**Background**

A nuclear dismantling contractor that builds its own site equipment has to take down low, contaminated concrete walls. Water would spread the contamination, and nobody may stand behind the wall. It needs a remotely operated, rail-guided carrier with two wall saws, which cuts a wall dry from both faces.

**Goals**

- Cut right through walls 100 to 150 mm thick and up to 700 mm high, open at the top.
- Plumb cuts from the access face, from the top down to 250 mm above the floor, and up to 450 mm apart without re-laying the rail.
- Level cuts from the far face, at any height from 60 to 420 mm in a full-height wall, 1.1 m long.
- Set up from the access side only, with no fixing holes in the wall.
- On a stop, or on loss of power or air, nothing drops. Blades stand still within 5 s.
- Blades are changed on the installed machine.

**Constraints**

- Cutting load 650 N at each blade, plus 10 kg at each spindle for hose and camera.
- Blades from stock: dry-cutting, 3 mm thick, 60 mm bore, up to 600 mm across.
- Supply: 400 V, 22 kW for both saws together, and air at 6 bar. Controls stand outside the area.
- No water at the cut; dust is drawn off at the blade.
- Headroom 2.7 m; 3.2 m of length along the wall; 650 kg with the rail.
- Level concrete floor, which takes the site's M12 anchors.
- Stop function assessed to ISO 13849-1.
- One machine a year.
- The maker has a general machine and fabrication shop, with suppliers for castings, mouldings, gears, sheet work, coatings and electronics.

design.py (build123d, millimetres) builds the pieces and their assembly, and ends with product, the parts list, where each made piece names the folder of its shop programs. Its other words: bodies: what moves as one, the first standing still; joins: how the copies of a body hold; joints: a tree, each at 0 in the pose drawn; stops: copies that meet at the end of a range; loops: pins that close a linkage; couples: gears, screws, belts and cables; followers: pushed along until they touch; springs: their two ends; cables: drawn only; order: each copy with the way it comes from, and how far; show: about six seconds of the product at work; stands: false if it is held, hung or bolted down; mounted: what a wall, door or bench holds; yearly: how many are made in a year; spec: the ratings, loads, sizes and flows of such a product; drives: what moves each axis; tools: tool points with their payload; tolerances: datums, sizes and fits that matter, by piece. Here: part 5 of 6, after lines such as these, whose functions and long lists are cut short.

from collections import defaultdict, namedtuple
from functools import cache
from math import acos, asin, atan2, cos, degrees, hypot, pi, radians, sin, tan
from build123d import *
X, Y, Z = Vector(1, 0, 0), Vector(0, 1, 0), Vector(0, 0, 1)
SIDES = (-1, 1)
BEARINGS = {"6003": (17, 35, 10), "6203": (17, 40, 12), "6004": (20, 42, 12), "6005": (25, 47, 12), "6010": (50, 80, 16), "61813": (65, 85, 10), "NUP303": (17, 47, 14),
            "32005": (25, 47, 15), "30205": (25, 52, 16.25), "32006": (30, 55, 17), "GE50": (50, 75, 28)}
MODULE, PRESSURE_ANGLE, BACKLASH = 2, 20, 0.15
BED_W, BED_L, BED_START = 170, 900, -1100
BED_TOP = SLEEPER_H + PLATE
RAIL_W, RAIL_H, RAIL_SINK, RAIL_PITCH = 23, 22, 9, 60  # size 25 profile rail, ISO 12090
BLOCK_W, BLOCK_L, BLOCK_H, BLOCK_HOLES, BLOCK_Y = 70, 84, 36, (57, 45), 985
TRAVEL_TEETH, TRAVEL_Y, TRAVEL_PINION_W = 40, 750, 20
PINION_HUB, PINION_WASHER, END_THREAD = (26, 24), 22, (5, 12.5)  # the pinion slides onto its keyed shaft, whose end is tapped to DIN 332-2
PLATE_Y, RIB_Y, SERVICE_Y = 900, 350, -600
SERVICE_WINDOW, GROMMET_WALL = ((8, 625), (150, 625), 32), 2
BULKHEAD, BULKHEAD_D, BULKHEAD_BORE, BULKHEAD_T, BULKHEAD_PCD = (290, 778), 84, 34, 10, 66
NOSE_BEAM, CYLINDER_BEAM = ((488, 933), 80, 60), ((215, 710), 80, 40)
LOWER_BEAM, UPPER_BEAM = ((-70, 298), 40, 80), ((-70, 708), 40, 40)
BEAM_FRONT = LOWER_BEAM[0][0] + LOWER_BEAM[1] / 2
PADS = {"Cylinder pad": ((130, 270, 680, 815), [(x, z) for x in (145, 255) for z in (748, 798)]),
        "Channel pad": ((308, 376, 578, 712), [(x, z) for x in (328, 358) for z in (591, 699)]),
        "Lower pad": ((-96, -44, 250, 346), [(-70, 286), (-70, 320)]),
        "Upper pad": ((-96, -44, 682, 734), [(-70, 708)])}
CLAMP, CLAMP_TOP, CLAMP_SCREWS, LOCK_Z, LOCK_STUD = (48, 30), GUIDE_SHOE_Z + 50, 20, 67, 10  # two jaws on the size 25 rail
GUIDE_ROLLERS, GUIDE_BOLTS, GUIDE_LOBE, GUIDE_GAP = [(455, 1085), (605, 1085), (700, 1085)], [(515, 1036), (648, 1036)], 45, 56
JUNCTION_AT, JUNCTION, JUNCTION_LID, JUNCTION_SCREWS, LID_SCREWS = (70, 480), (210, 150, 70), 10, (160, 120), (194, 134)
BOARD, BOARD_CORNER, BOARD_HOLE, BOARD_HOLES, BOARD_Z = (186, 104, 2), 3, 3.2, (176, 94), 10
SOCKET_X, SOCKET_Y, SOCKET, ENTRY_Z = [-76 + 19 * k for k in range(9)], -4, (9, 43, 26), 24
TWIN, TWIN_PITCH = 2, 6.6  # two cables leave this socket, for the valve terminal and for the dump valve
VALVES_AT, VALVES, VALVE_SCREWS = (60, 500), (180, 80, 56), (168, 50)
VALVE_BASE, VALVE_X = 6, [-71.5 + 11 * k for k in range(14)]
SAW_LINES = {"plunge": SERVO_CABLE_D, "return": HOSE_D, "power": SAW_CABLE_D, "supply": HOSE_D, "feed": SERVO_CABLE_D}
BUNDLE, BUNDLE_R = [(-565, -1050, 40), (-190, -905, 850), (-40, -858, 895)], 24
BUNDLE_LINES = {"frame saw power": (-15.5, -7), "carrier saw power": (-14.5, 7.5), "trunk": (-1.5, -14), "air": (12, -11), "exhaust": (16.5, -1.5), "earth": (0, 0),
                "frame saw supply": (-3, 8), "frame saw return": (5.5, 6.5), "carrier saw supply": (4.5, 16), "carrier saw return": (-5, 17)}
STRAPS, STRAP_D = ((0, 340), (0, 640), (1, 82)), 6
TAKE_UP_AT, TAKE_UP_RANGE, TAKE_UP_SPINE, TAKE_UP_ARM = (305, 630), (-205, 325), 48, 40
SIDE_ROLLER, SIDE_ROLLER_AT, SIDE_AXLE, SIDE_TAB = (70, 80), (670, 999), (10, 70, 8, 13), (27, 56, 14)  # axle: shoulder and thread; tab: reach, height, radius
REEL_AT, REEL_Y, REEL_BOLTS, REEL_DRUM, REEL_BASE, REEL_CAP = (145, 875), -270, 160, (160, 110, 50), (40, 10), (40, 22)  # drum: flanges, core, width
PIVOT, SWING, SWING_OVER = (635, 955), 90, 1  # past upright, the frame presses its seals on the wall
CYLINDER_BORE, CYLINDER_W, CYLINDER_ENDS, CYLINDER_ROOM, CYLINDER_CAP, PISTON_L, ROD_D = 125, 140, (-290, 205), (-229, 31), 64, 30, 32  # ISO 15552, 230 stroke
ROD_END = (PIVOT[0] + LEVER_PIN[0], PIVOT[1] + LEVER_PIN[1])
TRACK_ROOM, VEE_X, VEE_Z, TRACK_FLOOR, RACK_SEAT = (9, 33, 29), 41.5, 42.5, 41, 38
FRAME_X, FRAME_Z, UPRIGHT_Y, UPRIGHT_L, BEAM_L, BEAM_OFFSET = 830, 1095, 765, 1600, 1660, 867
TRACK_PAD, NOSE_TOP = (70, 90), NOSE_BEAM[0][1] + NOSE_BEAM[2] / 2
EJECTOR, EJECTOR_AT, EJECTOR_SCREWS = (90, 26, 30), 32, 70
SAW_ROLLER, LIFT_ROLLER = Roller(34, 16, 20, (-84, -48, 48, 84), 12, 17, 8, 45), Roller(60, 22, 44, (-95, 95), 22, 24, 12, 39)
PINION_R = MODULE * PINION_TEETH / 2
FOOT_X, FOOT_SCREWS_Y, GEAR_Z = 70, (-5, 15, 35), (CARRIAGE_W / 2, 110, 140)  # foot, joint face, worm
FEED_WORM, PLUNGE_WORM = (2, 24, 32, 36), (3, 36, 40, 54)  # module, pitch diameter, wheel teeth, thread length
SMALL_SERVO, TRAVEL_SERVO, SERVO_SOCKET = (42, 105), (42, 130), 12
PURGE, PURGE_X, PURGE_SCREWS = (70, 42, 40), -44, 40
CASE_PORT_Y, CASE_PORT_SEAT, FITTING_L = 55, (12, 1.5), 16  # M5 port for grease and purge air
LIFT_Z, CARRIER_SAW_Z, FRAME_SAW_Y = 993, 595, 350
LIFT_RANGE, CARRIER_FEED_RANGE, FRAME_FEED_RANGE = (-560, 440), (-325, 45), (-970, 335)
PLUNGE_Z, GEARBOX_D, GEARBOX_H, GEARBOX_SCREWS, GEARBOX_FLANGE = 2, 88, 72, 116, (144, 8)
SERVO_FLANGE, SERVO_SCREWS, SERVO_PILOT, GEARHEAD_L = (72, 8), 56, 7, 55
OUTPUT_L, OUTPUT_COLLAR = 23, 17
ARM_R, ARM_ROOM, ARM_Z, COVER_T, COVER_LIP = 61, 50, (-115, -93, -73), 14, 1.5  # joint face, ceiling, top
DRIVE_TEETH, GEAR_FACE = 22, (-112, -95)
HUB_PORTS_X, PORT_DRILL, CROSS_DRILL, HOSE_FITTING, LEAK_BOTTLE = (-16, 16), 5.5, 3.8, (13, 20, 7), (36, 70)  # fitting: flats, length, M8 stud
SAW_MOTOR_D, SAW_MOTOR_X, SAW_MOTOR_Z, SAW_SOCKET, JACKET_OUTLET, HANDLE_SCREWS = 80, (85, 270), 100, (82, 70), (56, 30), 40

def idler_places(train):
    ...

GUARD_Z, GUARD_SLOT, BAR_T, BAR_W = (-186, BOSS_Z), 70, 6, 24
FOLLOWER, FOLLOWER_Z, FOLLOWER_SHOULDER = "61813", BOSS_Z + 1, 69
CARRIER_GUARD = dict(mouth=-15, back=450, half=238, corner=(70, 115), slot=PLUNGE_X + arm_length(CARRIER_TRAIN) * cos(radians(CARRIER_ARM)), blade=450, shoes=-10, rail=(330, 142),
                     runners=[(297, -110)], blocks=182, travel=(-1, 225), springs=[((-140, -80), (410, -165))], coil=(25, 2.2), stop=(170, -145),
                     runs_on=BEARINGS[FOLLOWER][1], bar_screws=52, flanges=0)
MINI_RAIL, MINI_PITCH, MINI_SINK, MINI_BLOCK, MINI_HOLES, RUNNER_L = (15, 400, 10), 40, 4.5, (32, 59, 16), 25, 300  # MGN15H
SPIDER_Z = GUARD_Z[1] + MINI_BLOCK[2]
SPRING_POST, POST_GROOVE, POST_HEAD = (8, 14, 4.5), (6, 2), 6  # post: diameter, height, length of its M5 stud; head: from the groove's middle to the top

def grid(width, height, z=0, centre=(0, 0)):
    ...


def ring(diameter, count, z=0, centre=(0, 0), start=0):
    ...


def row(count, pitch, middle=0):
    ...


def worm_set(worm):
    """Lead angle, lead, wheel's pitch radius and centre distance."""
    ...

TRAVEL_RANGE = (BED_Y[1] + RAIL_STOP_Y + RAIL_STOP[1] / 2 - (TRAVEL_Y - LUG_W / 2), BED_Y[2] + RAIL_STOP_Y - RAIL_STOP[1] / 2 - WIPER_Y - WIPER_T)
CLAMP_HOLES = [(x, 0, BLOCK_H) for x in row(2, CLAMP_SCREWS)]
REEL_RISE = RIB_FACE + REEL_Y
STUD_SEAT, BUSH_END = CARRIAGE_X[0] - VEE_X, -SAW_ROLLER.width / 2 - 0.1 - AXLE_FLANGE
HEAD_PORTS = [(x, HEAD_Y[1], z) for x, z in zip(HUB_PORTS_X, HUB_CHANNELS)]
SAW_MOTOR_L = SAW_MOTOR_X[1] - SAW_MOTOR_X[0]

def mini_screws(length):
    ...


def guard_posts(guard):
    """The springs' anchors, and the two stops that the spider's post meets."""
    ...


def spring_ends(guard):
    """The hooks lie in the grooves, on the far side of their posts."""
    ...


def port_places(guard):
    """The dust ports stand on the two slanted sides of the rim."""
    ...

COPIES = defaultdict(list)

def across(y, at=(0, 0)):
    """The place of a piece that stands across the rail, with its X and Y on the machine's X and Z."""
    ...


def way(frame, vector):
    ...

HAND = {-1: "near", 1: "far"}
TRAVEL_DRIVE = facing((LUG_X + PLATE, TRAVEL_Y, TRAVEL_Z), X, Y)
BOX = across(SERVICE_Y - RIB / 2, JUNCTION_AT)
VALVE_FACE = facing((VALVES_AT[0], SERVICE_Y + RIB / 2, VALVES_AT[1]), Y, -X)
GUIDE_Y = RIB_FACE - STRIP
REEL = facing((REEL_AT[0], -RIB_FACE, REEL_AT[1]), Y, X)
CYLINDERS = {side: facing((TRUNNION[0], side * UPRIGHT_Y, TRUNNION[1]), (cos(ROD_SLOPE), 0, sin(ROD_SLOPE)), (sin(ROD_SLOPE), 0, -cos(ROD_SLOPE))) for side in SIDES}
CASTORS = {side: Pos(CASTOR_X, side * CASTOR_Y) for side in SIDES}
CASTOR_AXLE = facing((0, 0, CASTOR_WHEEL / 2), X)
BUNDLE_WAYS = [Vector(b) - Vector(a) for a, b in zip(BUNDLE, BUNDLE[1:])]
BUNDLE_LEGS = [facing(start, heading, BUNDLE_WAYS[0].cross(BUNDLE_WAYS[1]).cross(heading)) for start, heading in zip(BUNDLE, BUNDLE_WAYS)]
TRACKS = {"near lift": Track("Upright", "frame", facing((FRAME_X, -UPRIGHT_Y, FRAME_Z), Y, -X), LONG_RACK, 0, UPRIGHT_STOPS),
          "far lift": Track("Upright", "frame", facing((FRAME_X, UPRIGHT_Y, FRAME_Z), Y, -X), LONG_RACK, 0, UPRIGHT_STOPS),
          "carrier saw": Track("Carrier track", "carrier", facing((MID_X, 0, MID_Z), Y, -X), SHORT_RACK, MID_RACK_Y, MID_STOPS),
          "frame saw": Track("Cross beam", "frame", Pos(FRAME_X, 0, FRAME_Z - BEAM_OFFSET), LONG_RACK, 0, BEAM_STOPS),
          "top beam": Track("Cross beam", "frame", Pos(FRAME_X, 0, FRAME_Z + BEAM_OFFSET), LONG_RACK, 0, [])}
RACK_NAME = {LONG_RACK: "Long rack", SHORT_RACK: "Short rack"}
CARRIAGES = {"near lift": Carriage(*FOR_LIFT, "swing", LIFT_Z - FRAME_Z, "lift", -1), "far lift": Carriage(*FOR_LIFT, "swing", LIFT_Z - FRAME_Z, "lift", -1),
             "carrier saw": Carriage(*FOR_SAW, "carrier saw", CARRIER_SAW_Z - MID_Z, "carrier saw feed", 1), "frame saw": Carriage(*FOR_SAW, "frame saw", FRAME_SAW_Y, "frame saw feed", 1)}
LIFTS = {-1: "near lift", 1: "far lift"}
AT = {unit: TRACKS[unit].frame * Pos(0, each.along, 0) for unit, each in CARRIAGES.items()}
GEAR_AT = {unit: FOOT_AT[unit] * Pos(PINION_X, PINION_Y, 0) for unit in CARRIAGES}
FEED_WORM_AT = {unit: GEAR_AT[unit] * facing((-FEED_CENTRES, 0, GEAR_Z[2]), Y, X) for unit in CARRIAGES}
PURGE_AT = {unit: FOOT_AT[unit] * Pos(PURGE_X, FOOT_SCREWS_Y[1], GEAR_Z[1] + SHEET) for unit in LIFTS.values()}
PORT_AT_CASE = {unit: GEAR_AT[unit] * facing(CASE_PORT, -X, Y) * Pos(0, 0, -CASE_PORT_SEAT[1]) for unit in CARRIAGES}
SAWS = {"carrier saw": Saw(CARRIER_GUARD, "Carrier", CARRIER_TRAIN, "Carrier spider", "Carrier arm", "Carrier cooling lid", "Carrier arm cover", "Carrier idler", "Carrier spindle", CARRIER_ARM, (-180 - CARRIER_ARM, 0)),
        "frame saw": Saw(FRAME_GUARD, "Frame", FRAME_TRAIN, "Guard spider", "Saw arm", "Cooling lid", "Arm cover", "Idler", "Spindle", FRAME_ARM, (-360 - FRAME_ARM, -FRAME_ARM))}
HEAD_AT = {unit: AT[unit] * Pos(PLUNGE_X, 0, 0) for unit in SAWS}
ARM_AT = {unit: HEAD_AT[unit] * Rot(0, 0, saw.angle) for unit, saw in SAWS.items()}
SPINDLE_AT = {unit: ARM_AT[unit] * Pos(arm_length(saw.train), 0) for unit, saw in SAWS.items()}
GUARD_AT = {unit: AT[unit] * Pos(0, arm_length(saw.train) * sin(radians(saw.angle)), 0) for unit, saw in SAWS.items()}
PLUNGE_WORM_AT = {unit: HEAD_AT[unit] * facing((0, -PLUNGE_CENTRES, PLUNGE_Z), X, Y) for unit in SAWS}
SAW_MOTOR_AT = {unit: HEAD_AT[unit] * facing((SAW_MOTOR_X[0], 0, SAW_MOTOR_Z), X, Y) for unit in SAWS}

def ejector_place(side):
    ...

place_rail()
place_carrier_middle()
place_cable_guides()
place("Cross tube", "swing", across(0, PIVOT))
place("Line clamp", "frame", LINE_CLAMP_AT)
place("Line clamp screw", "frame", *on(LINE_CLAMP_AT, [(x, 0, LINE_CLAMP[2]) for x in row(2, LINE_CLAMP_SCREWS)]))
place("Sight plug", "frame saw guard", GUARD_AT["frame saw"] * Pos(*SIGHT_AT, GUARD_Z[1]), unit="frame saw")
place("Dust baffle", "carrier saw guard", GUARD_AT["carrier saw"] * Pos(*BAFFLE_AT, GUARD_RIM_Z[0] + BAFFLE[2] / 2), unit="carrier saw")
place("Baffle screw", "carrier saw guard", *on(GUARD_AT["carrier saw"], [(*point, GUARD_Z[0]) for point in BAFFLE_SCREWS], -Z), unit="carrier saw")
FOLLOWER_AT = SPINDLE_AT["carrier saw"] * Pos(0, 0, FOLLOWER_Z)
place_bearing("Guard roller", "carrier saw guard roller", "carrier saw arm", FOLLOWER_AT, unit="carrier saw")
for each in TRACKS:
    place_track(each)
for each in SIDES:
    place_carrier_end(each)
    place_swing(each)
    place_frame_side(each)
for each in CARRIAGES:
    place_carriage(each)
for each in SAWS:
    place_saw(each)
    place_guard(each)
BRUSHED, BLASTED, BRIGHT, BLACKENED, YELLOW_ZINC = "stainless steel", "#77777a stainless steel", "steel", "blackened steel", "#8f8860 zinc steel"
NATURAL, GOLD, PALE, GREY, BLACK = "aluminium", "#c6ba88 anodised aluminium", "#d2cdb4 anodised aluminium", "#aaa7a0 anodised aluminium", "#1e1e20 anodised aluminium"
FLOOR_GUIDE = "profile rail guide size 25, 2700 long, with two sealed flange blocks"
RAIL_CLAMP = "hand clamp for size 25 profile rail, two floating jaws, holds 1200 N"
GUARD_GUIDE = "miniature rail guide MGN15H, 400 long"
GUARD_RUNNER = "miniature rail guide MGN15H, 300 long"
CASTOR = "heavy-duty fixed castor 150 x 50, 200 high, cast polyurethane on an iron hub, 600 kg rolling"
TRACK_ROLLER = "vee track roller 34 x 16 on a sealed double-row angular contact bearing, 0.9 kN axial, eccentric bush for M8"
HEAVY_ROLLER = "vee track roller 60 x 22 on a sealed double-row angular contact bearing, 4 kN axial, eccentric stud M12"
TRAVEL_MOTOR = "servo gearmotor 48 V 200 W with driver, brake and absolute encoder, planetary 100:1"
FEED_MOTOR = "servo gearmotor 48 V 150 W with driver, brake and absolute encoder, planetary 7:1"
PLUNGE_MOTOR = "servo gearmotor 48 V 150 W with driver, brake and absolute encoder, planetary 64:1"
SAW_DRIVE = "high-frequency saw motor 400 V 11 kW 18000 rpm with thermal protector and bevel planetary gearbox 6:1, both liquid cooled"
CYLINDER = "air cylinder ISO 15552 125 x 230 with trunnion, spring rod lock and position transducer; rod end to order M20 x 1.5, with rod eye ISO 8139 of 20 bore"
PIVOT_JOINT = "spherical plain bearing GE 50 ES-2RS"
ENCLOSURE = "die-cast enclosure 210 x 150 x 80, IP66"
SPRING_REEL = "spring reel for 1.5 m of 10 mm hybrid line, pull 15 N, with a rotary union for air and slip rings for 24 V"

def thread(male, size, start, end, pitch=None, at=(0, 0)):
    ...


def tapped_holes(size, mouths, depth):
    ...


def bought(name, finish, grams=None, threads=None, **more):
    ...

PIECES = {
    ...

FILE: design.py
    "Blade bearing inner ring": bought("taper roller bearing 32006", BRIGHT, 70),
    "Blade bearing outer ring": bought("taper roller bearing 32006", BRIGHT, 100),
    "Guard roller inner ring": bought("ball bearing 61813-2RS C3", BRIGHT, 45),
    "Guard roller outer ring": bought("ball bearing 61813-2RS C3", BRIGHT, 80),
    "Profile rail": bought(FLOOR_GUIDE, BRIGHT, 8650),
    "Ball block": bought(FLOOR_GUIDE, BLACKENED, 600, tapped_holes(8, grid(*BLOCK_HOLES, BLOCK_H), 14)),
    "Guide chock": bought("pourable epoxy chocking resin for machine beds", "#55575c plastic", 105, material="resin"),
    "Rail clamp": bought(RAIL_CLAMP, "zinc steel", 230, [*tapped_holes(6, CLAMP_HOLES, 11), {**thread(False, 8, 0, 0), "from": [CLAMP[0] / 2, 0, LOCK_Z - BED_TOP], "to": [CLAMP[0] / 2 - LOCK_STUD, 0, LOCK_Z - BED_TOP]}]),
    "Lock lever": bought(RAIL_CLAMP, "zinc steel", 70, [thread(True, 8, 0, -LOCK_STUD)]),
    "Castor fork": bought(CASTOR, "zinc steel", 1500),
    "Castor wheel": bought(CASTOR, "#7a5a48 plastic", 2800),
    "Travel gearhead": bought(TRAVEL_MOTOR, BLACK, 950),
    "Travel servo": bought(TRAVEL_MOTOR, BLACK, 1000),
    "Travel output": bought(TRAVEL_MOTOR, BRIGHT, 70, tapped_holes(END_THREAD[0], [(0, 0, -SERVO_PILOT - OUTPUT_L)], -END_THREAD[1])),
    "Feed gearhead": bought(FEED_MOTOR, NATURAL, 450),
    "Feed servo": bought(FEED_MOTOR, BLACK, 800),
    "Feed output": bought(FEED_MOTOR, BRIGHT, 35),
    "Plunge gearhead": bought(PLUNGE_MOTOR, BLACK, 950),
    "Plunge servo": bought(PLUNGE_MOTOR, BLACK, 800),
    "Plunge output": bought(PLUNGE_MOTOR, BRIGHT, 70),
    "Saw motor": bought(SAW_DRIVE, BLACK, 6200, tapped_holes(5, grid(HANDLE_SCREWS, HANDLE_SCREWS, SAW_MOTOR_L), 12)),
    "Saw gearbox": bought(SAW_DRIVE, NATURAL, 3800),
    "Gearbox sleeve": bought(SAW_DRIVE, BRIGHT, 160),
    "Cylinder barrel": bought(CYLINDER, "#77767c paint", 15000),
    "Cylinder rod": bought(CYLINDER, "chrome", 4400),
    "Pivot ball": bought(PIVOT_JOINT, BRIGHT, 260),
    "Pivot race": bought(PIVOT_JOINT, BRIGHT, 300),
    "Trunnion bush": bought("wrapped bronze bush ISO 3547 25 x 28 x 25", "bronze", 27),
    "Roller bush": bought(TRACK_ROLLER, BRIGHT, 20),
    "Vee roller": bought(TRACK_ROLLER, BRIGHT, 60),
    "Lift stud": bought(HEAVY_ROLLER, BRIGHT, 130, [thread(True, 12, STUD_SEAT + 22, STUD_SEAT + LIFT_ROLLER.length)]),
    "Lift roller": bought(HEAVY_ROLLER, BRIGHT, 290),
    "Junction box": bought(ENCLOSURE, "light grey paint", 900, tapped_holes(4, grid(*LID_SCREWS, JUNCTION[2]), 12) + tapped_holes(3, grid(*BOARD_HOLES, BOARD_Z), 8)),
    "Junction lid": bought(ENCLOSURE, "light grey paint", 380),
    "Bus plug": bought("keyed header and plug, 8 poles, pitch 5.08, 12 A", "green plastic", 18),
    "Valve terminal": bought("valve terminal 24 V 12 W with field bus, two supply zones, throttled closed-centre and bistable valves, pressure switch and inputs, IP67", "#55575c paint", 1300),
    "Dump valve": bought("two-channel safety dump valve G1/4, 2 x 24 V 1.5 W, vents when either coil is dead, with spool monitors and soft start, ISO 13849 category 4, IP65", "#55575c paint", 700),
    "Bonded seal": bought("bonded seal washer M6", "zinc steel", 0.4),
    "Ejector": bought("vacuum ejector with filter, check valve, supply and blow-off valves and vacuum switch, 24 V", "brass", 240),
    "Purge regulator": bought("miniature air regulator with filter, 0.2 bar", "#9a9a94 paint", 180, tapped_holes(4, [(x, 0, 0) for x in row(2, PURGE_SCREWS)], -10)),
    "Lock nut": bought("bearing lock nut KM10 M50x1.5, DIN 981", BRIGHT, 140, [thread(False, 50, 0, 11, 1.5)]),
    "Shaft seal": bought("radial shaft seal 30 x 47 x 7 with dust lip, DIN 3760, FKM", "black rubber", 12, material="rubber FKM"),
    "Case cap": bought("sealing cap 28 x 4", "black rubber", 4, material="rubber NBR"),
    "Sight plug": bought("blanking plug for a 16 mm hole", "black rubber", 2, material="rubber EPDM"),
    "Head cap": bought("sealing cap 42 x 7", "black rubber", 10, material="rubber NBR"),
    "Frame blade": bought("dry-cutting diamond-coated blade 600 x 3 x 60", BRIGHT, 6500),
    "Carrier blade": bought("dry-cutting diamond-coated blade 450 x 3 x 60", BRIGHT, 3650),
    "Cable glands": bought("cable entry plate with gasket and 9 clamping inserts, IP66", "black plastic", 80),
    "Window grommet": bought("edge protection grommet, 385 long, for 6 mm plate", "black rubber", 14, material="rubber EPDM"),
    "Earth lug": bought("crimp ring terminal M6, 6 mm2, DIN 46234", "zinc steel", 3, material="copper"),
    "Purge fitting": bought("push-in fitting M5 for 6 mm tube, with sealing ring", "chrome", 6, [thread(True, 5, 0, -5)]),
    "Coolant fitting": bought("stainless push-in fitting M8 for 8 mm water hose, with sealing ring", BRUSHED, 14, [thread(True, 8, 0, -HOSE_FITTING[2])]),
    "Leak bottle": bought("leak-off bottle 45 ml with breather, swivelling M8 stud and push-in port for 8 mm hose", "#d8dadc plastic", 35, [thread(True, 8, 0, -HOSE_FITTING[2])]),
    "Case plug": bought("blanking plug M5 with sealing ring", "chrome", 1, [thread(True, 5, 0, -5)]),
    "Earth clip": bought("cable clamp, P-clip for 5 mm cable", "black plastic", 1, material="PA6"),
    "Line clamp": bought("four-way tube and cable clamp, 4 and 6 mm", "#8e9092 plastic", 25, material="PA6"),
    "Side axle": bought("stainless shoulder screw ISO 7379 10 x 70, M8", BRUSHED, 58, [thread(True, SIDE_AXLE[2], 0, -SIDE_AXLE[3])]),
    "Ribbon clamp": bought("five-way cable and hose clamp with rubber inserts, 8 and 14 mm", "black plastic", 35, material="PA6"),
    "Reel base": bought(SPRING_REEL, "#55575c paint", 1300, tapped_holes(8, [(0, y, REEL_BASE[1]) for y in row(2, REEL_BOLTS)], REEL_BASE[1])),
    "Reel drum": bought(SPRING_REEL, "#55575c paint", 700),
    "Mini rail": bought(GUARD_GUIDE, BRIGHT, 420),
    "Mini block": bought(GUARD_GUIDE, BRIGHT, 90, tapped_holes(3, grid(MINI_HOLES, MINI_HOLES, MINI_BLOCK[2]), 5.5)),
    "Guard rail": bought(GUARD_RUNNER, BRIGHT, 315),
    "Guard block": bought(GUARD_RUNNER, BRIGHT, 90, tapped_holes(3, grid(MINI_HOLES, MINI_HOLES, MINI_BLOCK[2]), 5.5)),
    "Spring post": bought("grooved spring post M5, 8 x 14", BRUSHED, 6, [thread(True, 5, 0, -SPRING_POST[2])]),
    "Medium spring post": bought("grooved spring post M5, 8 x 25", BRUSHED, 10, [thread(True, 5, 0, -SPRING_POST[2])]),
    "Long spring post": bought("grooved spring post M5, 8 x 45", BRUSHED, 18, [thread(True, 5, 0, -SPRING_POST[2])]),
}


def of(piece, unit=None):
    """The names of a piece's copies, or of those in one unit."""
    return [copy.name for copy in COPIES[piece] if unit is None or copy.unit == unit]


def one(piece, unit=None, k=0):
    return of(piece, unit)[k]


def rings(name, unit, k=0):
    return [one(name + " inner ring", unit, k), one(name + " outer ring", unit, k)]


BODIES = {"rail": []}
for each in (copy for copies in COPIES.values() for copy in copies):
    BODIES.setdefault(each.body, []).append(each.name)


# ======== Joins
def join(how, unit, piece, *others):
    """Every copy of the piece in a unit, to the unit's copy of each other piece or to its only one."""
    return [[copy, (of(other, unit) or of(other))[0], how] for copy in of(piece, unit) for other in others]


def pairs(how, unit, piece, other):
    return [[a, b, how] for a, b in zip(of(piece, unit), of(other, unit))]


def seated(name, unit, shaft, housing, on_shaft="press"):
    return join(on_shaft, unit, name + " inner ring", shaft) + join("press", unit, name + " outer ring", housing)


# The stainless weldments, the guards and the arms' cooling lids are TIG welded. Screws, plain nuts and the hubs' lock nuts are set with medium-strength threadlocker.
# The worm cases and the saw arms run in semi-fluid grease, and their covers go on with flange sealant.
# The far bearing of each worm, and the carrier guard's roller, are set on their journals with retaining compound.
JOINS = [*join("weld", None, "Strut", "Lower beam", "Foot channel"), *join("weld", None, "Brace", "Lower beam", "Strut"), *join("weld", None, "Drive hanger", "Lower beam"), *join("weld", None, "Track pad", "Nose beam"),
         *join("weld", None, "Service rib", "Lower beam", "Upper beam", "Cylinder beam"),
         *join("solder", None, "Bus plug", "Distribution board"), *join("press", None, "Window grommet", "Service rib"), *join("press", None, "Sight plug", "Frame guard top"),
         *join("glue", None, "Guard roller inner ring", "Carrier arm cover"), *join("press", None, "Take-up axle", "Take-up weight"),
         [one("Side tab", -1), one("Guide plate", k=1), "weld"], *join("weld", 1, "Side tab", "Rib")]
for side in SIDES:
    for piece, *others in (("Rib", "Nose beam", "Upper beam"), ("Cylinder beam", "Rib", "Cylinder pad", "Saddle"), ("Front channel", "Rib", "Channel pad"), ("Stiffener", "Front channel"),
                           ("Lower pad", "Lower beam"), ("Upper pad", "Upper beam"), (f"{HAND[side].title()} cheek", "Nose beam"), ("Pivot stub", "Cross tube"),
                           ("End plate", "Top rim", "Front rim", "Guide base", "Castor base"), ("Guide gusset", "End plate", "Guide base"), ("Castor gusset", "End plate", "Castor base")):
        JOINS += join("weld", side, piece, *others)
    JOINS += join("press", side, "Pivot race", "Pivot housing") + join("press", side, "Pivot stub", "Stub dowel", "Pivot ball", "Swing lever") + join("press", side, "Rod pin", "Swing lever")
    JOINS += pairs("press", side, "Trunnion bush", "Trunnion block") + pairs("press", side, "Plug dowel", "Corner connector") + join("glue", side, "Vacuum seal", "Vacuum plate")
    JOINS += join("glue", side, "Guide chock", "Guide base")
for unit in CARRIAGES:
    JOINS += seated("Pinion bearing", unit, "Pinion shaft", "Gear foot") + seated("Wheel bearing", unit, "Pinion shaft", "Gear case") + seated("Input bearing", unit, "Feed worm", "Gear case")
    JOINS += seated("Worm bearing", unit, "Feed worm", "Gear case", "glue") + join("press", unit, "Case cap", "Gear case")
    JOINS += join("press", unit, "Feed wheel", "Pinion shaft") + join("press", unit, "Foot dowel", CARRIAGES[unit].piece)
for unit, saw in SAWS.items():
    JOINS += seated("Plunge bearing", unit, "Plunge worm", "Saw head", "glue") + seated("Thrust bearing", unit, "Plunge worm", "Saw head")
    JOINS += seated("Spindle bearing", unit, saw.spindle, saw.arm) + seated("Blade bearing", unit, saw.spindle, saw.cover)
    for name, shaft, housings in (("Hub bearing", "Plunge hub", ("Saw head", "Bearing sleeve")), ("Drive bearing", "Drive shaft", (saw.arm, saw.cover))):
        JOINS += join("press", unit, name + " inner ring", shaft) + [[race, one(housing, unit), "press"] for race, housing in zip(of(name + " outer ring", unit), housings)]
    JOINS += pairs("press", unit, "Idler bearing inner ring", "Idler pin") + pairs("press", unit, "Idler bearing outer ring", saw.idler) + join("press", unit, "Idler pin", saw.arm)
    JOINS += join("press", unit, "Sleeve dowel", "Saw head") + join("press", unit, "Head cap", "Saw head") + join("press", unit, "Shaft seal", saw.cover)
    JOINS += join("weld", unit, saw.lid, saw.arm) + pairs("glue", unit, "Shoe pad", "Guard shoe")
    for piece in (f"{saw.name} guard top", "Guard lug", "Dust port", "Guard shoe"):
        JOINS += join("weld", unit, piece, f"{saw.name} guard rim")


# ======== Axes, gearing and drives
def joint(kind, name, on_body, moves, frame, axis=Z, **more):
    return {"name": name, "type": kind, "on": on_body, "moves": moves, "at": frame.position, "axis": way(frame, axis), **more}


def spin(body, on_body, frame, **more):
    return joint("hinge", body, on_body, body, frame, **more)


def couple(follows, drive, ratio, follower, driver):
    return {"follows": follows, "drive": drive, "ratio": ratio, "between": [follower, driver]}


def stops(name, ends, striker, blocks):
    return [{"joint": name, "at": end, "between": [moving, block]} for end, moving, block in zip(ends, striker, blocks)]


# The lift has its whole range with the frame level; with the frame upright the controller ends it 30 below the pose drawn, above the floor.
# At the carrier saw's upper stop, blade and guard clear the nose beam and its cables at every angle of the arm. Downward it reaches its stop with the arm
# right forward; as the arm swings back, the controller keeps the spindle 300 above the floor.
# The frame swings only with its saw parked in line with the cable rollers, as drawn.
JOINTS = [joint("slide", "travel", "rail", "carrier", Pos(0, 0, BED_TOP + RAIL_H), Y, range=TRAVEL_RANGE),
          joint("hinge", "swing", "carrier", "swing", across(0, PIVOT), range=[-SWING_OVER, SWING]),
          joint("slide", "lift", "swing", "frame", Pos(FRAME_X - VEE_X, 0, LIFT_Z), range=LIFT_RANGE, after={"swing": SWING}),
          joint("slide", "carrier saw feed", "carrier", "carrier saw", AT["carrier saw"] * Pos(VEE_X, 0), Y, range=CARRIER_FEED_RANGE, after={"carrier saw plunge": SAWS["carrier saw"].range[0]}),
          joint("slide", "frame saw feed", "frame", "frame saw", AT["frame saw"] * Pos(VEE_X, 0), Y, range=FRAME_FEED_RANGE),
          spin("travel pinion", "carrier", TRAVEL_DRIVE), spin("carrier saw guard roller", "carrier saw arm", FOLLOWER_AT * Pos(0, 0, BEARINGS[FOLLOWER][2] / 2)),
          joint("turn-slide", "take-up", "carrier", "take-up", Pos(TAKE_UP_AT[0], GUIDE_Y - GUIDE_GAP / 2, TAKE_UP_AT[1]), about=Y, range=TAKE_UP_RANGE, holds_by="load"),
          spin("reel drum", "carrier", REEL * Pos(0, 0, REEL_RISE)), *[spin(copy.body, "carrier", copy.location * Pos(0, 0, SIDE_AXLE[1] / 2)) for copy in COPIES["Side roller"]],
          *[spin(copy.body, "carrier", copy.location * Pos(0, 0, GUIDE_GAP / 2)) for copy in COPIES["Guide roller"]]]
COUPLES = [couple("travel pinion", "travel", -degrees(2 / (MODULE * TRAVEL_TEETH)), one("Travel pinion"), one("Short rack", "floor"))]
STOPS = [*stops("travel", TRAVEL_RANGE, [one("Drive lug"), one("Wiper block")], of("Rail stop")),
         *stops("lift", LIFT_RANGE, of("Lift carriage", "near lift") * 2, of("Track stop", "near lift")[::-1]),
         *stops("carrier saw feed", CARRIER_FEED_RANGE, of("Carriage", "carrier saw") * 2, of("Track stop", "carrier saw")),
         *stops("frame saw feed", FRAME_FEED_RANGE, of("Carriage", "frame saw") * 2, of("Track stop", "frame saw")),
         *stops("take-up.slide", TAKE_UP_RANGE, of("Take-up axle") * 2, of("Take-up plate"))]
LOOPS, FOLLOWERS, SPRINGS = [], [], []

for side, hand in HAND.items():
    JOINTS += [spin(f"{hand} castor wheel", "carrier", CASTORS[side] * CASTOR_AXLE),
               spin(f"{hand} barrel", "carrier", CYLINDERS[side], axis=Y), joint("slide", f"{hand} rod", f"{hand} barrel", f"{hand} rod", CYLINDERS[side])]
    LOOPS += [{"between": [f"{hand} rod", "swing"], "at": [ROD_END[0], side * UPRIGHT_Y, ROD_END[1]], "axis": Y}]
for unit, (_, _, (_, wheel, _), _, body, _, slide, sense) in CARRIAGES.items():
    JOINTS += [spin(f"{unit} pinion", body, GEAR_AT[unit] * Pos(0, 0, GEAR_Z[1])), spin(f"{unit} worm", body, FEED_WORM_AT[unit])]
    COUPLES += [couple(f"{unit} pinion", slide, sense * degrees(1 / PINION_R), one("Pinion shaft", unit), one(RACK_NAME[TRACKS[unit].rack], unit)),
                couple(f"{unit} worm", f"{unit} pinion", FEED_WORM[2], one("Feed worm", unit), one("Feed wheel", unit))]
    for roller in (copy for copy in COPIES[wheel] if copy.unit == unit):
        JOINTS += [spin(roller.body, body, roller.location)]
        COUPLES += [{"follows": roller.body, "drive": slide, "between": [roller.name, one(TRACKS[unit].piece, unit)], "friction": True}]
for unit, saw in SAWS.items():
    arm, hood, guard, train = f"{unit} arm", f"{unit} guard", saw.guard, saw.train
    JOINTS += [joint("hinge", f"{unit} plunge", unit, arm, HEAD_AT[unit] * Pos(0, 0, PLUNGE_Z), range=saw.range), spin(f"{unit} plunge worm", unit, PLUNGE_WORM_AT[unit]),
               spin(f"{unit} spindle", arm, SPINDLE_AT[unit] * Pos(0, 0, ARM_Z[0])), spin(f"{unit} drive shaft", arm, ARM_AT[unit] * Pos(0, 0, ARM_Z[1])),
               *[spin(f"{unit} idler {k}", arm, ARM_AT[unit] * Pos(x, 0, GEAR_FACE[0] + 6)) for k, x in enumerate(idler_places(train), 1)],
               joint("slide", f"{unit} spider", unit, f"{unit} spider", AT[unit] * Pos(guard["rail"][0], 0, SPIDER_Z + 15), Y),
               joint("slide", hood, f"{unit} spider", hood, GUARD_AT[unit] * Pos(guard["blocks"], guard["runners"][0][1], GUARD_Z[1] + 10), -X, range=guard["travel"])]
    pin, bearer = (f"{hood} roller", one("Guard roller outer ring")) if guard is CARRIER_GUARD else (arm, one(saw.cover))
    LOOPS += [{"type": "slot", "between": [hood, pin], "at": (SPINDLE_AT[unit] * Pos(0, 0, GUARD_Z[1] + BAR_T / 2)).position, "axis": way(AT[unit], Z), "along": way(AT[unit], X)}]
    FOLLOWERS += [{"joint": hood, "between": [one(f"{saw.name} slot bar"), bearer], "toward": 1}]
    STOPS += stops(hood, guard["travel"], [copy for copy in of("Spring post") if copy in BODIES[hood]][-2:], of("Spring post", unit)[-1:] * 2)
    SPRINGS += [{"copy": copy, "from": [f"{unit} spider", (GUARD_AT[unit] * Pos(start)).position], "to": [hood, (GUARD_AT[unit] * Pos(end)).position]}
                for copy, (start, end) in zip(of(f"{saw.name} spring"), spring_ends(guard))]
    COUPLES += [couple(f"{unit} plunge worm", f"{unit} plunge", -PLUNGE_WORM[2], one("Plunge worm", unit), one("Plunge wheel", unit))]
    wheels = [(f"{unit} drive shaft", one("Drive shaft", unit), DRIVE_TEETH), *[(f"{unit} idler {k}", copy, train.idler) for k, copy in enumerate(of(saw.idler), 1)],
              (f"{unit} spindle", one(saw.spindle), train.spindle)]
    COUPLES += [couple(a[0], b[0], -b[2] / a[2], a[1], b[1]) for a, b in zip(wheels, wheels[1:])][::-1]

# Travel: the gearhead's 44 N m on a pitch radius of 40. Swing: two rod sides of 11470 mm2 at 6 bar on an arm of 109 to 157.
# Feed and lift: 0.48 N m x 7 x 32 at 47 % on a radius of 22, once for each side. Plunge: 0.48 N m x 64 x 40 at 41 %.
# Spindles: 5.8 N m x 6 x 46/22 at 92 %, 1435 rpm on the frame; x 34/22 at 90 %, 1940 rpm on the carrier.
# The bronze wheels' flanks see 190 MPa at the working feed of 650 N and 270 MPa at 150 N m of plunge (ISO 14521), and bear 425; the drivers are set to
# 1500 N and 300 N m, and limit the current further at the stops.
# Swing and lift each have a near and a far drive, run in step; the near one is named for the pair
DRIVES = [{"joint": "travel", "by": [one("Travel gearhead"), one("Travel output")], "rated": 1100, "peak": 1750, "speed": 50, "brake": True},
          {"joint": "swing", "by": [one("Cylinder barrel"), one("Cylinder rod")], "rated": 1500, "peak": 2150, "speed": 6, "brake": True},
          {"joint": "lift", "by": [one("Feed gearhead", "near lift"), one("Feed output", "near lift")], "rated": 4600, "peak": 6900, "speed": 30, "brake": True}]
for unit, (rated, peak, speed) in zip(SAWS, ((48, 72, 11600), (67, 100, 8600))):
    DRIVES += [{"joint": f"{unit} feed", "by": [one("Feed gearhead", unit), one("Feed output", unit)], "rated": 2300, "peak": 3450, "speed": 30, "brake": True},
               {"joint": f"{unit} plunge", "by": [one("Plunge gearhead", unit), one("Plunge output", unit)], "rated": 500, "peak": 750, "speed": 7, "brake": True},
               {"joint": f"{unit} spindle", "by": [one("Saw gearbox", unit), one("Gearbox sleeve", unit)], "rated": rated, "peak": peak, "speed": speed, "with": f"{unit} plunge"}]


# ======== Order of assembly
def put(copies, come_from=None, travel=60, **more):
    copies = [copies] if isinstance(copies, str) else copies
    return {"put": copies, **({"from": come_from, "travel": travel} if come_from else {}), **more}


def singly(copies, come_from, travel=60):
    return [put(copy, come_from, travel) for copy in copies]


def drive(piece, unit=None, travel=None):
    """Screws and nuts come in along their own axes."""
    length = PIECES[piece]["bought"].partition("x")[2] if PIECES[piece]["bought"].startswith("ISO") else ""
    ways = defaultdict(list)
    for copy in COPIES[piece]:
        if unit is None or copy.unit == unit:
            ways[tuple(round(value, 6) for value in way(copy.location, Z))].append(copy.name)
    return [put(copies, axis, travel or int(length or 10) + 5) for axis, copies in ways.items()]


def aside(name, steps, come_from, travel, **more):
    """A group that is built on the bench, and then put in."""
    return [{"group": name, "steps": steps}, put("@" + name, come_from, travel, **more)]


def build_rail():
    racked = [put(of("Bed plate", 2)), put(of("Short rack", "floor"), Z), *drive("Floor rack screw")]
    steps = [put(of("Sleeper") + of("End sleeper")), *singly(of("Bed plate")[:2], Z), *aside("racked bed", racked, Z, 60), *drive("Bed screw"),
             put(of("Profile rail"), Z), *drive("Rail screw"), *[put(of("Ball block", side), side * Y, BED_L) for side in SIDES],
             put(of("Rail stop"), Z), *drive("Rail stop screw"), put(of("Guide shoe"), Z), *drive("Block screw", travel=75)]
    steps += [put(of("Wiper block"), Z, 90), *drive("Wiper screw"), put(of("Rail clamp") + of("Lock lever"), -Y, 60)]
    return steps + [put(of("Clamp bracket"), -Y), *drive("Bracket screw"), *drive("Clamp screw")]


def build_core():
    steps = [put(of("Nose beam")), put(of("Track pad"), Z), *[put(of("Rib", side), side * Y, 560) for side in SIDES], put(of("Upper beam"), -X)]
    for side in SIDES:
        steps += [put(of("Cylinder beam", side), side * Y), *aside(f"{HAND[side]} channel", [put(of("Front channel", side)), put(of("Stiffener", side), X)], X, 120)]
    steps += [put(of("Service rib"), -Y, 320), put(of("Saddle"), Z), put(of("Side tab", 1), Y), put(of("Lower beam"), -X), put(of("Strut"), X), put(of("Brace"), -Z), put(of("Foot channel"), X), put(of("Drive hanger"), -Z)]
    for side in SIDES:
        steps += [put([one(piece, side) for piece in (*PADS, f"{HAND[side].title()} cheek")], side * Y)]
    return steps


def build_end_plate(side):
    return [put(of("End plate", side)), put(of("Top rim", side), side * Y), put(of("Front rim", side), side * Y), put(of("Guide base", side) + of("Castor base", side), side * Y),
            *singly(of("Guide gusset", side) + of("Castor gusset", side), side * Y, 160), put(of("Jack screw", side), Z, 20)]


def build_carriage(unit):
    piece, (stud, wheel, lock) = CARRIAGES[unit].piece, CARRIAGES[unit].names
    rollers = [put(list(pair), way(AT[unit], -X), 50) for pair in zip(of(stud, unit), of(wheel, unit))]
    return [put(of(piece, unit)), put(of("Foot dowel", unit), way(AT[unit], Z), 20), *rollers, *drive(lock, unit, 50)]


def build_cross_shaft():
    steps = [put(of("Cross tube")), *[put(of("Pivot stub", side), side * Y, 90) for side in SIDES], put(of("Stub dowel"), X, 70)]
    for side, unit in LIFTS.items():
        housing = [put(of("Pivot housing", side)), put(of("Pivot ball", side) + of("Pivot race", side), -side * Y, 40)]
        steps += [put(of("Pivot key", side), X, 15), put(of("Swing lever", side), side * Y, 170), put(of("Pivot sleeve", side), side * Y, 90), *aside(f"{HAND[side]} housing", housing, side * Y, 45),
                  *aside(f"{unit} carriage", build_carriage(unit), X, 60), *drive("Carriage screw", unit)]
    return steps


def build_cylinder(side):
    steps = [put(of("Cylinder barrel", side) + of("Cylinder rod", side))]
    for end, bearing, bush in zip(SIDES, of("Trunnion block", side), of("Trunnion bush", side)):
        steps += aside(f"{bearing} bushed", [put(bearing), put(bush, -Y, 30)], end * Y, 35)
    return steps


def fit_cable_guides():
    tabbed = [put(one("Guide plate", k=1)), put(of("Side tab", -1), -Y)]
    nose = [put(one("Guide plate")), put(of("Cable horn"), Y), *drive("Horn screw"), put(of("Guide sleeve", "nose"), -Y), put(of("Guide roller", "nose"), -Y),
            *aside("near guide plate", tabbed, -Y, 60), *drive("Roller bolt"), *drive("Guide bolt", "nose")]
    take_up = [put(one("Take-up plate")), put(of("Guide sleeve", "take-up"), -Y), put(of("Guide roller", "take-up"), -Y),
               *aside("sheave", [put(of("Take-up weight")), put(of("Take-up axle"), -Y, 70)], -Y, 70), put(one("Take-up plate", k=1), -Y), *drive("Guide bolt", "take-up")]
    return [*aside("cable guide", nose, -Y, 40), *drive("Guide nut", "nose", 20), *aside("take-up guide", take_up, -Y, 40), *drive("Guide nut", "take-up", 20),
            put(of("Ribbon clamp", "rib"), -Y, 30), *drive("Ribbon screw"), put(of("Reel base") + of("Reel drum"), Y, 30), *drive("Reel screw")]


def build_carrier():
    travel_motor = of("Travel gearhead") + of("Travel servo") + of("Travel output")
    steps = [*build_core(), put(of("Drive lug"), X), *drive("Lug screw"), put(travel_motor, X, 50), *drive("Travel drive screw", travel=200), put(of("Travel pinion"), -X, 30),
             put(of("Pinion washer"), -X, 10), *drive("Pinion screw"),
             put(of("Window grommet"), -Y, 20), *aside("box", [put(of("Junction box")), put(of("Cable glands"), Z, 20), *drive("Gland screw"), *drive("Gland nut")], -Y, 100),
             *drive("Junction screw", travel=75), *aside("board", [put(of("Distribution board")), put(of("Bus plug"), -Y, 10)], -Y, 70),
             *drive("Board screw", travel=70), put(of("Junction lid"), -Y), *drive("Lid screw"), put(of("Valve terminal") + of("Dump valve"), Y), *drive("Valve screw"),
             put(of("Earth lug") + of("Earth clip"), -Y, 10), *drive("Earth screw"), *drive("Clip screw"),
             *[put(of("Bulkhead", side), side * Y) for side in SIDES], *drive("Bulkhead screw")]
    steps += [*fit_cable_guides(), *aside("cross shaft", build_cross_shaft(), X, 200), *drive("Housing screw"), put(of("Side roller"), X, 20), *drive("Side axle", travel=100),
              *aside("bell", [put(of("Bell strap")), put(of("Bell-mouth"), X, 10), *drive("Bell screw")], Y, 30), *drive("Strap screw"), *drive("Guide nut", "bell", 20)]
    for side, hand in HAND.items():
        shoe = [put(of("Shoe arm", side)), put(of("Wall shoe", side), -Z), *drive("Wall shoe screw", side), *drive("Wall shoe nut", side, 20)]
        steps += [*aside(f"{hand} cylinder", build_cylinder(side), Z, 400), *drive("Trunnion screw", side), put(of("Rod pin", side), -side * Y, 90),
                  *aside(f"{hand} end plate", build_end_plate(side), side * Y, 60), *drive("End plate screw", side), *drive("Bond nut", side, 15),
                  put(of("Castor shim", side), -Z, 20), put([one(piece, side) for piece in ("Castor fork", "Castor wheel")], -Z, 60),
                  *[put(of("Castor screw", side)[k:k + 2], path=[-Z * 27, side * Y * 160]) for k in (0, 2)],
                  *aside(f"{hand} wall shoe", shoe, -side * Y, 60), *drive("Shoe arm screw", side)]
    return steps


def build_track(unit):
    piece, _, frame, count, _, _ = TRACKS[unit]
    return [put(of(piece, unit)), put(of(RACK_NAME[count], unit), way(frame, X), 30), *drive("Rack screw", unit, 50)]


def fit_feed_gear(unit):
    """The worm gear is built on the bench; its pinion then slides sideways into the rack, and the stops go on."""
    out, along = way(AT[unit], Z), way(AT[unit], Y)
    motor = of("Feed gearhead", unit) + of("Feed servo", unit) + of("Feed output", unit)
    # The input bearing is pressed onto the worm by its inner ring, and then into the case by its outer ring while the worm runs into the wheel.
    worm_shaft = [put(of("Feed worm", unit)), put(rings("Input bearing", unit), along, 20)]
    gear = [put(of("Gear foot", unit)), put(rings("Pinion bearing", unit), out, 50), put(of("Pinion shaft", unit), -out, 100), put(of("Shaft spacer", unit), out, 80),
            put(of("Feed key", unit), way(COPIES["Pinion shaft"][list(CARRIAGES).index(unit)].location, X), 10), put(of("Feed wheel", unit), out, 35), put(rings("Wheel bearing", unit), out, 15),
            *aside(f"{unit} gear case", [put(of("Gear case", unit)), put(rings("Worm bearing", unit), along, 130), put(of("Case cap", unit), -along, 10)], out, 60), *drive("Case screw", unit, 55),
            *aside(f"{unit} worm with its bearing", worm_shaft, along, 130, lead=worm_set(FEED_WORM)[1], at=FEED_WORM_AT[unit].position),
            put(motor, along, 35), *drive("Feed motor screw", unit, 200), put(of("Purge fitting", unit) or one("Case plug", unit), way(PORT_AT_CASE[unit], Z), 15)]
    steps = aside(f"{unit} feed gear", gear, out, 90)
    if unit in PURGE_AT:
        steps += aside(f"{unit} purge", [put(of("Purge strap", unit)), put(of("Purge regulator", unit), out), *drive("Purge screw", unit)], out, 4)
    return steps + drive("Foot screw", unit) + [put(of("Track stop", unit), way(AT[unit], X), 30), *drive("Track stop screw", unit)]


def build_guard(unit):
    saw, out, back = SAWS[unit], way(AT[unit], Z), way(AT[unit], -X)
    name, posts, screws = saw.name, of("Spring post", unit), of(f"{saw.name} rail screw")
    on_guard, on_spider = len(guard_posts(saw.guard)) - len(of("Long spring post", unit)), len(mini_screws(MINI_RAIL[1]))
    follower = [put(of(saw.spider)), put(posts[on_guard:], -out, 10), put(of("Mini rail", unit), out), put(screws[:on_spider], out, 15), put(of("Mini block", unit), way(AT[unit], Y), MINI_RAIL[1])]
    extras = [put(of("Sight plug", unit), out, 10)] if name == "Frame" else []
    springs = put(of(f"{name} spring"), out, 20)
    under, over = ([springs], []) if name == "Frame" else ([], [put(of("Long spring post") + of("Medium spring post"), out, 10), springs])
    return [put(of(f"{name} guard rim", unit)), *[put(port, way(GUARD_AT[unit] * at, Z), 20) for port, at in zip(of("Dust port", unit), port_places(saw.guard))],
            put(of("Guard lug", unit), -out, 20), put(of(f"{name} guard top", unit), out), put(of("Guard shoe", unit), out, 70), put(of("Shoe pad", unit), back, 20), *extras,
            put(of(f"{name} slot bar", unit), out), *drive("Bar screw", unit), put(of("Guard rail", unit), out), put(screws[on_spider:], out, 15), put(of("Guard block", unit), -back, RUNNER_L),
            put(posts[:on_guard], out, 10), *under, *aside(f"{unit} spider", follower, out, 30), *drive("Guard block screw", unit), *over]


def fit_guard(unit):
    """The guard goes on over the spindle. The blade goes in as it is changed: through the guard's open side, which the floor then closes."""
    name, down = SAWS[unit].name, way(AT[unit], -Z)
    floor = [put(of(f"{name} guard floor"), down, 30)]
    if name == "Carrier":
        floor = aside("baffled floor", [put(of("Carrier guard floor")), put(of("Dust baffle"), -down, 20), *drive("Baffle screw")], down, 40)
    return [*aside(f"{unit} guard", build_guard(unit), down, 70), *drive("Mini block screw", unit, 80), *singly(of("Spindle key", unit) + of("Inner flange", unit), down, 50),
            put(of(f"{name} blade"), down, 50), put(of("Outer flange", unit), down, 50), *drive("Blade bolt", unit), *floor, *drive("Floor screw", unit)]


def build_saw(unit):
    """Taper roller bearings come apart: cones are pressed onto worm and spindle on the bench, and their cups into the housings alone, so that the rollers take no pressing force."""
    saw, up, front, radial = SAWS[unit], way(AT[unit], Z), way(AT[unit], X), way(ARM_AT[unit], X)

    def here(piece, come_from, travel=60, **more):
        return put(of(piece, unit), come_from, travel, **more)

    worm_shaft = [put(of("Plunge worm", unit)), here("Thrust bearing inner ring", front, 30)]
    arm = [put(of(saw.arm)), here(saw.lid, up, 10), here("Spindle bearing outer ring", -up, 45), put(of("Case plug", unit)[1:], up, 15), here("Idler pin", -up, 50)]
    blade_shaft = [put(of(saw.spindle)), here("Spindle bearing inner ring", up, 25), here("Blade bearing inner ring", -up, 55)]
    drive_shaft = [put(of("Drive shaft", unit)), put(rings("Drive bearing", unit), up, 185), here("Drive key", radial, 10)]
    idlers = [step for k, copy in enumerate(of(saw.idler)) for step in aside(f"{copy} with its bearing", [put(copy), put(rings("Idler bearing", unit, k), -up, 20)], -up, 30)]
    cover = [put(of(saw.cover)), here("Spindle shim", up, 25), here("Blade bearing outer ring", up, 25), here("Shaft seal", -up, 15)]
    cover += [put(rings("Guard roller", unit), -up, 15)] if saw.guard is CARRIER_GUARD else []
    return [put(of("Saw head", unit)), here("Sleeve dowel", up, 15), put(rings("Plunge bearing", unit), front, 140), here("Head cap", -front, 15), *drive("Coolant fitting", unit), *drive("Leak bottle", unit),
            put(rings("Hub bearing", unit), up, 100), put(of("Hub seal", unit), in_place="opened"), here("Plunge hub", -up, 135),
            put(of("Hub key", unit), path=[radial * 10, up * 80]), here("Plunge wheel", up, 80), put(rings("Hub bearing", unit, 1), up, 40), here("Lock nut", up, 25), here("Bearing sleeve", up, 40),
            *aside(f"{unit} worm with its cone", worm_shaft, front, 140, lead=worm_set(PLUNGE_WORM)[1], at=PLUNGE_WORM_AT[unit].position),
            here("Thrust bearing outer ring", front, 30), here("Worm shim", front, 15),
            put(of("Plunge gearhead", unit) + of("Plunge servo", unit) + of("Plunge output", unit), front, 40), *drive("Plunge motor screw", unit, 190),
            here("Coolant seal", -up, 10), *aside(f"{unit} cooled arm", arm, -up, 20), *drive("Hub screw", unit, 55), *aside(f"{unit} spindle with its cones", blade_shaft, -up, 45),
            *aside(f"{unit} drive shaft", drive_shaft, -up, 210), *idlers, put(rings("Drive bearing", unit, 1), -up, 20), *aside(f"{unit} arm cover", cover, -up, 55), *drive("Cover screw", unit),
            here(f"{saw.name} holder", front, 260), *drive("Holder screw", unit),
            put(of("Saw gearbox", unit) + of("Saw motor", unit) + of("Gearbox sleeve", unit), up, 45), *drive("Gearbox screw", unit),
            *aside(f"{unit} carriage", build_carriage(unit), -front, 40), *drive("Carriage screw", unit)]


def fit_handle(unit):
    return [put(of("Motor handle", unit), way(AT[unit], X), 20), *drive("Handle screw", unit)]


def build_frame():
    steps = []
    for side, unit in LIFTS.items():
        steps += [*aside(f"{unit} upright", build_track(unit), Z, 800), *fit_feed_gear(unit)]
        steps += [put(corner, end * Z, 80) for end, corner in zip(SIDES, of("Corner connector", side))]
        steps += [*drive("Plug screw", side), put(of("Plug dowel", side), -side * Y, 70)]
    steps += [*aside("lower beam", build_track("frame saw"), X, 40), *aside("top beam", build_track("top beam"), X, 40), *drive("Beam screw", travel=45)]
    for side, hand in HAND.items():
        plate = [put(of("Vacuum plate", side)), put(of("Vacuum seal", side), -X, 20), put(of("Ejector seal", side), X, 10), put(of("Ejector", side), X, 20), *drive("Ejector screw", side)]
        for post, nut in zip(of("Vacuum post", side), of("Post nut", side)):
            steps += aside(f"{post} with its nut", [put(post), put(nut, X, 30)], -X, 90)
        steps += [*aside(f"{hand} vacuum plate", plate, -X, 60), put(of("Bonded seal", side), -X, 25), *drive("Vacuum plate screw", side, 40)]
    return steps + [put(of("Line clamp"), -X, 20), *drive("Line clamp screw")]


SAW_TRACK = [*build_track("carrier saw"), *aside("carrier saw", build_saw("carrier saw") + fit_handle("carrier saw"), Z, 1000), *fit_feed_gear("carrier saw")]
ORDER = [*build_rail(), *aside("carrier", build_carrier(), Z, 200), put(of("Guide chock"), in_place="poured"), *[put(of("Guide screw", side), path=[Z * 150, side * Y * 150]) for side in SIDES],
         *aside("saw track", SAW_TRACK, Z, 1100), *drive("Track foot screw"), put(of("Track hanger"), Z, 110), *drive("Hanger screw"), *drive("Track top screw"), *fit_guard("carrier saw"),
         *build_frame(), *aside("frame saw", build_saw("frame saw") + fit_guard("frame saw") + fit_handle("frame saw"), -Y, 1550), *fit_feed_gear("frame saw"),
         *aside("stay", [put(of("Cable stay")), put(of("Ribbon clamp", "frame saw"), Y, 30), *drive("Ribbon bolt"), *drive("Ribbon nut")], Z, 300), *drive("Stay screw")]


# ======== Cables and tubes
ORANGE, YELLOW, RED, AIR, GREY_CABLE, BLACK_CABLE = "#d8901c rubber", "#cfae3c rubber", "#a02030 plastic", "#7fa6e0 plastic", "#8e9092 rubber", "black rubber"
EARTH_CABLE, HOSE, TIE_D = "#8fae3c plastic", "#3a3c40 plastic", 2
LINE_FINISH = dict(zip(SAW_LINES, (GREY_CABLE, HOSE, ORANGE, HOSE, GREY_CABLE)))
# The saws' lines lie in two layers over the far cylinder's, on the upper beam; the carrier saw's leave it one after another, from the front.
RIBBON_X, LAYER_Z, NOSE_LANE = -76, (745, 760), (533, 925)
CARRIER_LANES = {"supply": 20, "feed": 11.5, "return": 3, "plunge": -5.5, "power": -17}
SERVO_SOCKETS = {("carrier saw", "feed"): 3, ("carrier saw", "plunge"): 4, ("frame saw", "feed"): 5, ("frame saw", "plunge"): 6}


def via(body, *points, frame=Pos()):
    return [(body, (frame * Pos(point)).position) for point in points]


def swept(corners, sweep_length):
    """It runs straight from corner to corner, and rounds each of them by an arc."""
    points = [point for _, point in corners]
    legs = [b - a for a, b in zip(points, points[1:])]
    room = [leg.length / (1 if k in (0, len(legs) - 1) else 2) for k, leg in enumerate(legs)]
    through = [(corners[0][0], points[0], legs[0].normalized())]
    for k, (body, point) in enumerate(corners[1:-1]):
        setback, (before, after) = min(room[k], room[k + 1], sweep_length), (leg.normalized() for leg in legs[k:k + 2])
        through += [(body, point - before * setback, before), (body, point + after * setback, after)]
    through += [(corners[-1][0], points[-1], legs[-1].normalized())]
    kept = [a for a, b in zip(through, through[1:]) if (a[1] - b[1]).length > 5] + through[-1:]
    return [through[0]] + kept[1:]


def cable(diameter, finish, corners, sweep_length=120):
    return {"d": diameter, "finish": finish, "through": swept(corners, sweep_length)}


def wrapped(y, start, wheels, end):
    """Taut from one point to another, round wheels given as (body, centre, radius); the radius is negative where it runs clockwise."""
    circles, headings, through = [(None, start, 0), *wheels, (None, end, 0)], [], []
    for (_, a, first), (_, b, second) in zip(circles, circles[1:]):
        headings += [atan2(b[1] - a[1], b[0] - a[0]) - asin((second - first) / hypot(b[0] - a[0], b[1] - a[1]))]
    for (body, (x, z), radius), before, after in zip(wheels, headings, headings[1:]):
        turn = (after - before) % (2 * pi if radius > 0 else -2 * pi)
        for angle in (before, before + turn / 2, before + turn):
            through += [(body, Vector(x + radius * sin(angle), y, z - radius * cos(angle)), Vector(cos(angle), 0, sin(angle)))]
    return through


def from_cabinet(line):
    """Its place in the strapped bundle that hangs from the near end plate."""
    (u, v), (hang, top) = BUNDLE_LINES[line], BUNDLE_WAYS
    mitre = u * tan(radians(hang.get_angle(top)) / 2)
    return via("carrier", (u, v, 0), frame=BUNDLE_LEGS[0]) + via("carrier", (u, v, mitre), (u, v, top.length + 20), frame=BUNDLE_LEGS[1])


def strap(leg, along):
    """Two turns round the bundle."""
    radius = BUNDLE_R + STRAP_D / 2
    steps = [BUNDLE_LEGS[leg] * Pos(0, 0, along + STRAP_D * (k / 6 - 1)) * Rot(0, 0, 60 * k) * Pos(radius, 0) for k in range(13)]
    return {"d": STRAP_D, "finish": RED, "through": [("carrier", step.position, way(step, Y)) for step in steps]}


def tie(beam, y, *lines):
    """A cable tie round a beam's rear, top and bottom, and round the lines that lie on it or ahead of it."""
    (x, z), width, height = beam
    back, low = x - width / 2 - 0.6 * TIE_D, z - height / 2 - 0.6 * TIE_D
    corners = [(x, low), (back, low), *lines, (lines[-1][0], low), (x, low)]
    return cable(TIE_D, "black plastic", via("carrier", *[(along, y, up) for along, up in corners]), 7)


def tie_on_top(beam, y, rise):
    (x, z), width, height = beam
    return tie(beam, y, *[(along, z + height / 2 + rise) for along in row(2, width + 1.2 * TIE_D, x)])


def tie_on_ribbons(y, layers):
    top = LAYER_Z[layers - 1]
    return tie(UPPER_BEAM, y, (RIBBON_X - 26, LAYER_Z[0] - 6), (RIBBON_X - 26, top + 8), (BEAM_FRONT + 0.6 * TIE_D, top + 8))


def tie_on_nose(y):
    (x, _), width, _ = NOSE_BEAM
    return tie(NOSE_BEAM, y, *[(along, NOSE_TOP + 0.6 * TIE_D) for along in row(2, width + 1.2 * TIE_D, x)], (NOSE_LANE[0] + 5.5, NOSE_LANE[1] + 14))


def from_box(k, *points, twin=0):
    """From a plug on the board, up through its gland and across through the service rib's window."""
    x, y, z = (BOX * Pos(SOCKET_X[k], SOCKET_Y + SOCKET[1] / 2, ENTRY_Z)).position
    y, level = y - twin * TWIN_PITCH / 2, SERVICE_WINDOW[0][1] + twin * TWIN_PITCH / 2
    return via("carrier", (x, y, z), *([(x, y, level), (x, SERVICE_Y + (27 if twin < 0 else 36), level)] if k else []), *points)


def from_valve(k, height, *points):
    x, y, z = (VALVE_FACE * Pos(VALVE_X[k], 0, VALVES[2])).position
    return via("carrier", (x, y, z), (x, y + 40, z), (x, y + 40, height), *points)


def into_manifold(x):
    return via("carrier", *[(x, VALVES[1] / 2 + rise, 21) for rise in (70, 0)], frame=VALVE_FACE)


def into_servo(body, frame, length=SMALL_SERVO[1], lead=40):
    return via(body, (0, 0, length + SERVO_SOCKET + lead), (0, 0, length + SERVO_SOCKET), frame=frame)


def into_saw_motor(unit, line, lead=60):
    """The power cable's socket, or below it the outlet of the motor's jacket."""
    height, back = SAW_SOCKET if line == "power" else JACKET_OUTLET
    return via(unit, *[(0, height, SAW_MOTOR_L - back - ahead) for ahead in (lead, 0)], frame=SAW_MOTOR_AT[unit])


def into_head(unit, k, lead=40):
    x, y, z = HEAD_PORTS[k]
    return via(unit, *[(x, y + HOSE_FITTING[1] + ahead, z) for ahead in (lead, 0)], frame=HEAD_AT[unit])


def through_bulkhead(k, beyond):
    """Four lines lie round the near rib's bulkhead ring."""
    x, z, _ = ring(BULKHEAD_BORE - 16, 4, centre=BULKHEAD, start=45)[k]
    return via("carrier", (x, -RIB_Y - 70, z), (x, beyond, z))


def along_rear(lane, start, end, beam=UPPER_BEAM):
    """Tied side by side on top of a rear beam."""
    (x, z), _, height = beam
    return via("carrier", *[(x + 13.5 - 9 * lane, y, z + height / 2 + 5) for y in (start, end)])


def along_nose(lane, start, end):
    """Tied side by side on the front of the nose beam, and led round the far rib."""
    x, z = NOSE_LANE[0], NOSE_LANE[1] + 9 * lane
    return via("carrier", (x, start, z), (x, RIB_Y - 130, z), (x + 25, RIB_Y - 40, z), (x + 25, end, z))


def into_cylinder(side, along, offset=0):
    """A port in the inner flank."""
    flank = CYLINDER_W / 2 - 3 * (along > CYLINDER_ROOM[1] + CYLINDER_CAP)
    return via(f"{HAND[side]} barrel", *[(offset, -side * (flank + lead), along) for lead in (45, 0)], frame=CYLINDERS[side])


def to_lift(side, lane):
    """Up behind the cross tube, where the swing only bends it back, and on behind the carriage."""
    y = side * (560 + 10 * lane)
    return via("carrier", (580, y - side * 50, 950), (600, y, 1015)) + via("swing", (735, y + side * 30, 1147 - 10 * lane), *([(748, 850, 1147 - 10 * lane)] if side > 0 else []))


def purge_lines(side, corners):
    """Air keeps the dust out of the lift's worm gear."""
    frame, half, mid = PURGE_AT[LIFTS[side]], PURGE[1] / 2, PURGE[2] / 2
    inlet = via("swing", (12, 172, mid), (12, half, mid), frame=frame)
    case = tuple((frame.inverse() * PORT_AT_CASE[LIFTS[side]] * Pos(0, 0, FITTING_L)).position)
    loop = [(-14, half, mid), (-14, half + 35, mid), (-85, half + 35, mid), (-135, -15, mid), (-75, *case[1:]), case]
    return [cable(6, AIR, corners + inlet), cable(6, AIR, via("swing", *loop, frame=frame))]


def into_ejector(side, y):
    return via("frame", *[(-EJECTOR[0] / 2 - lead, y, 18) for lead in (70, 0)], frame=ejector_place(side))
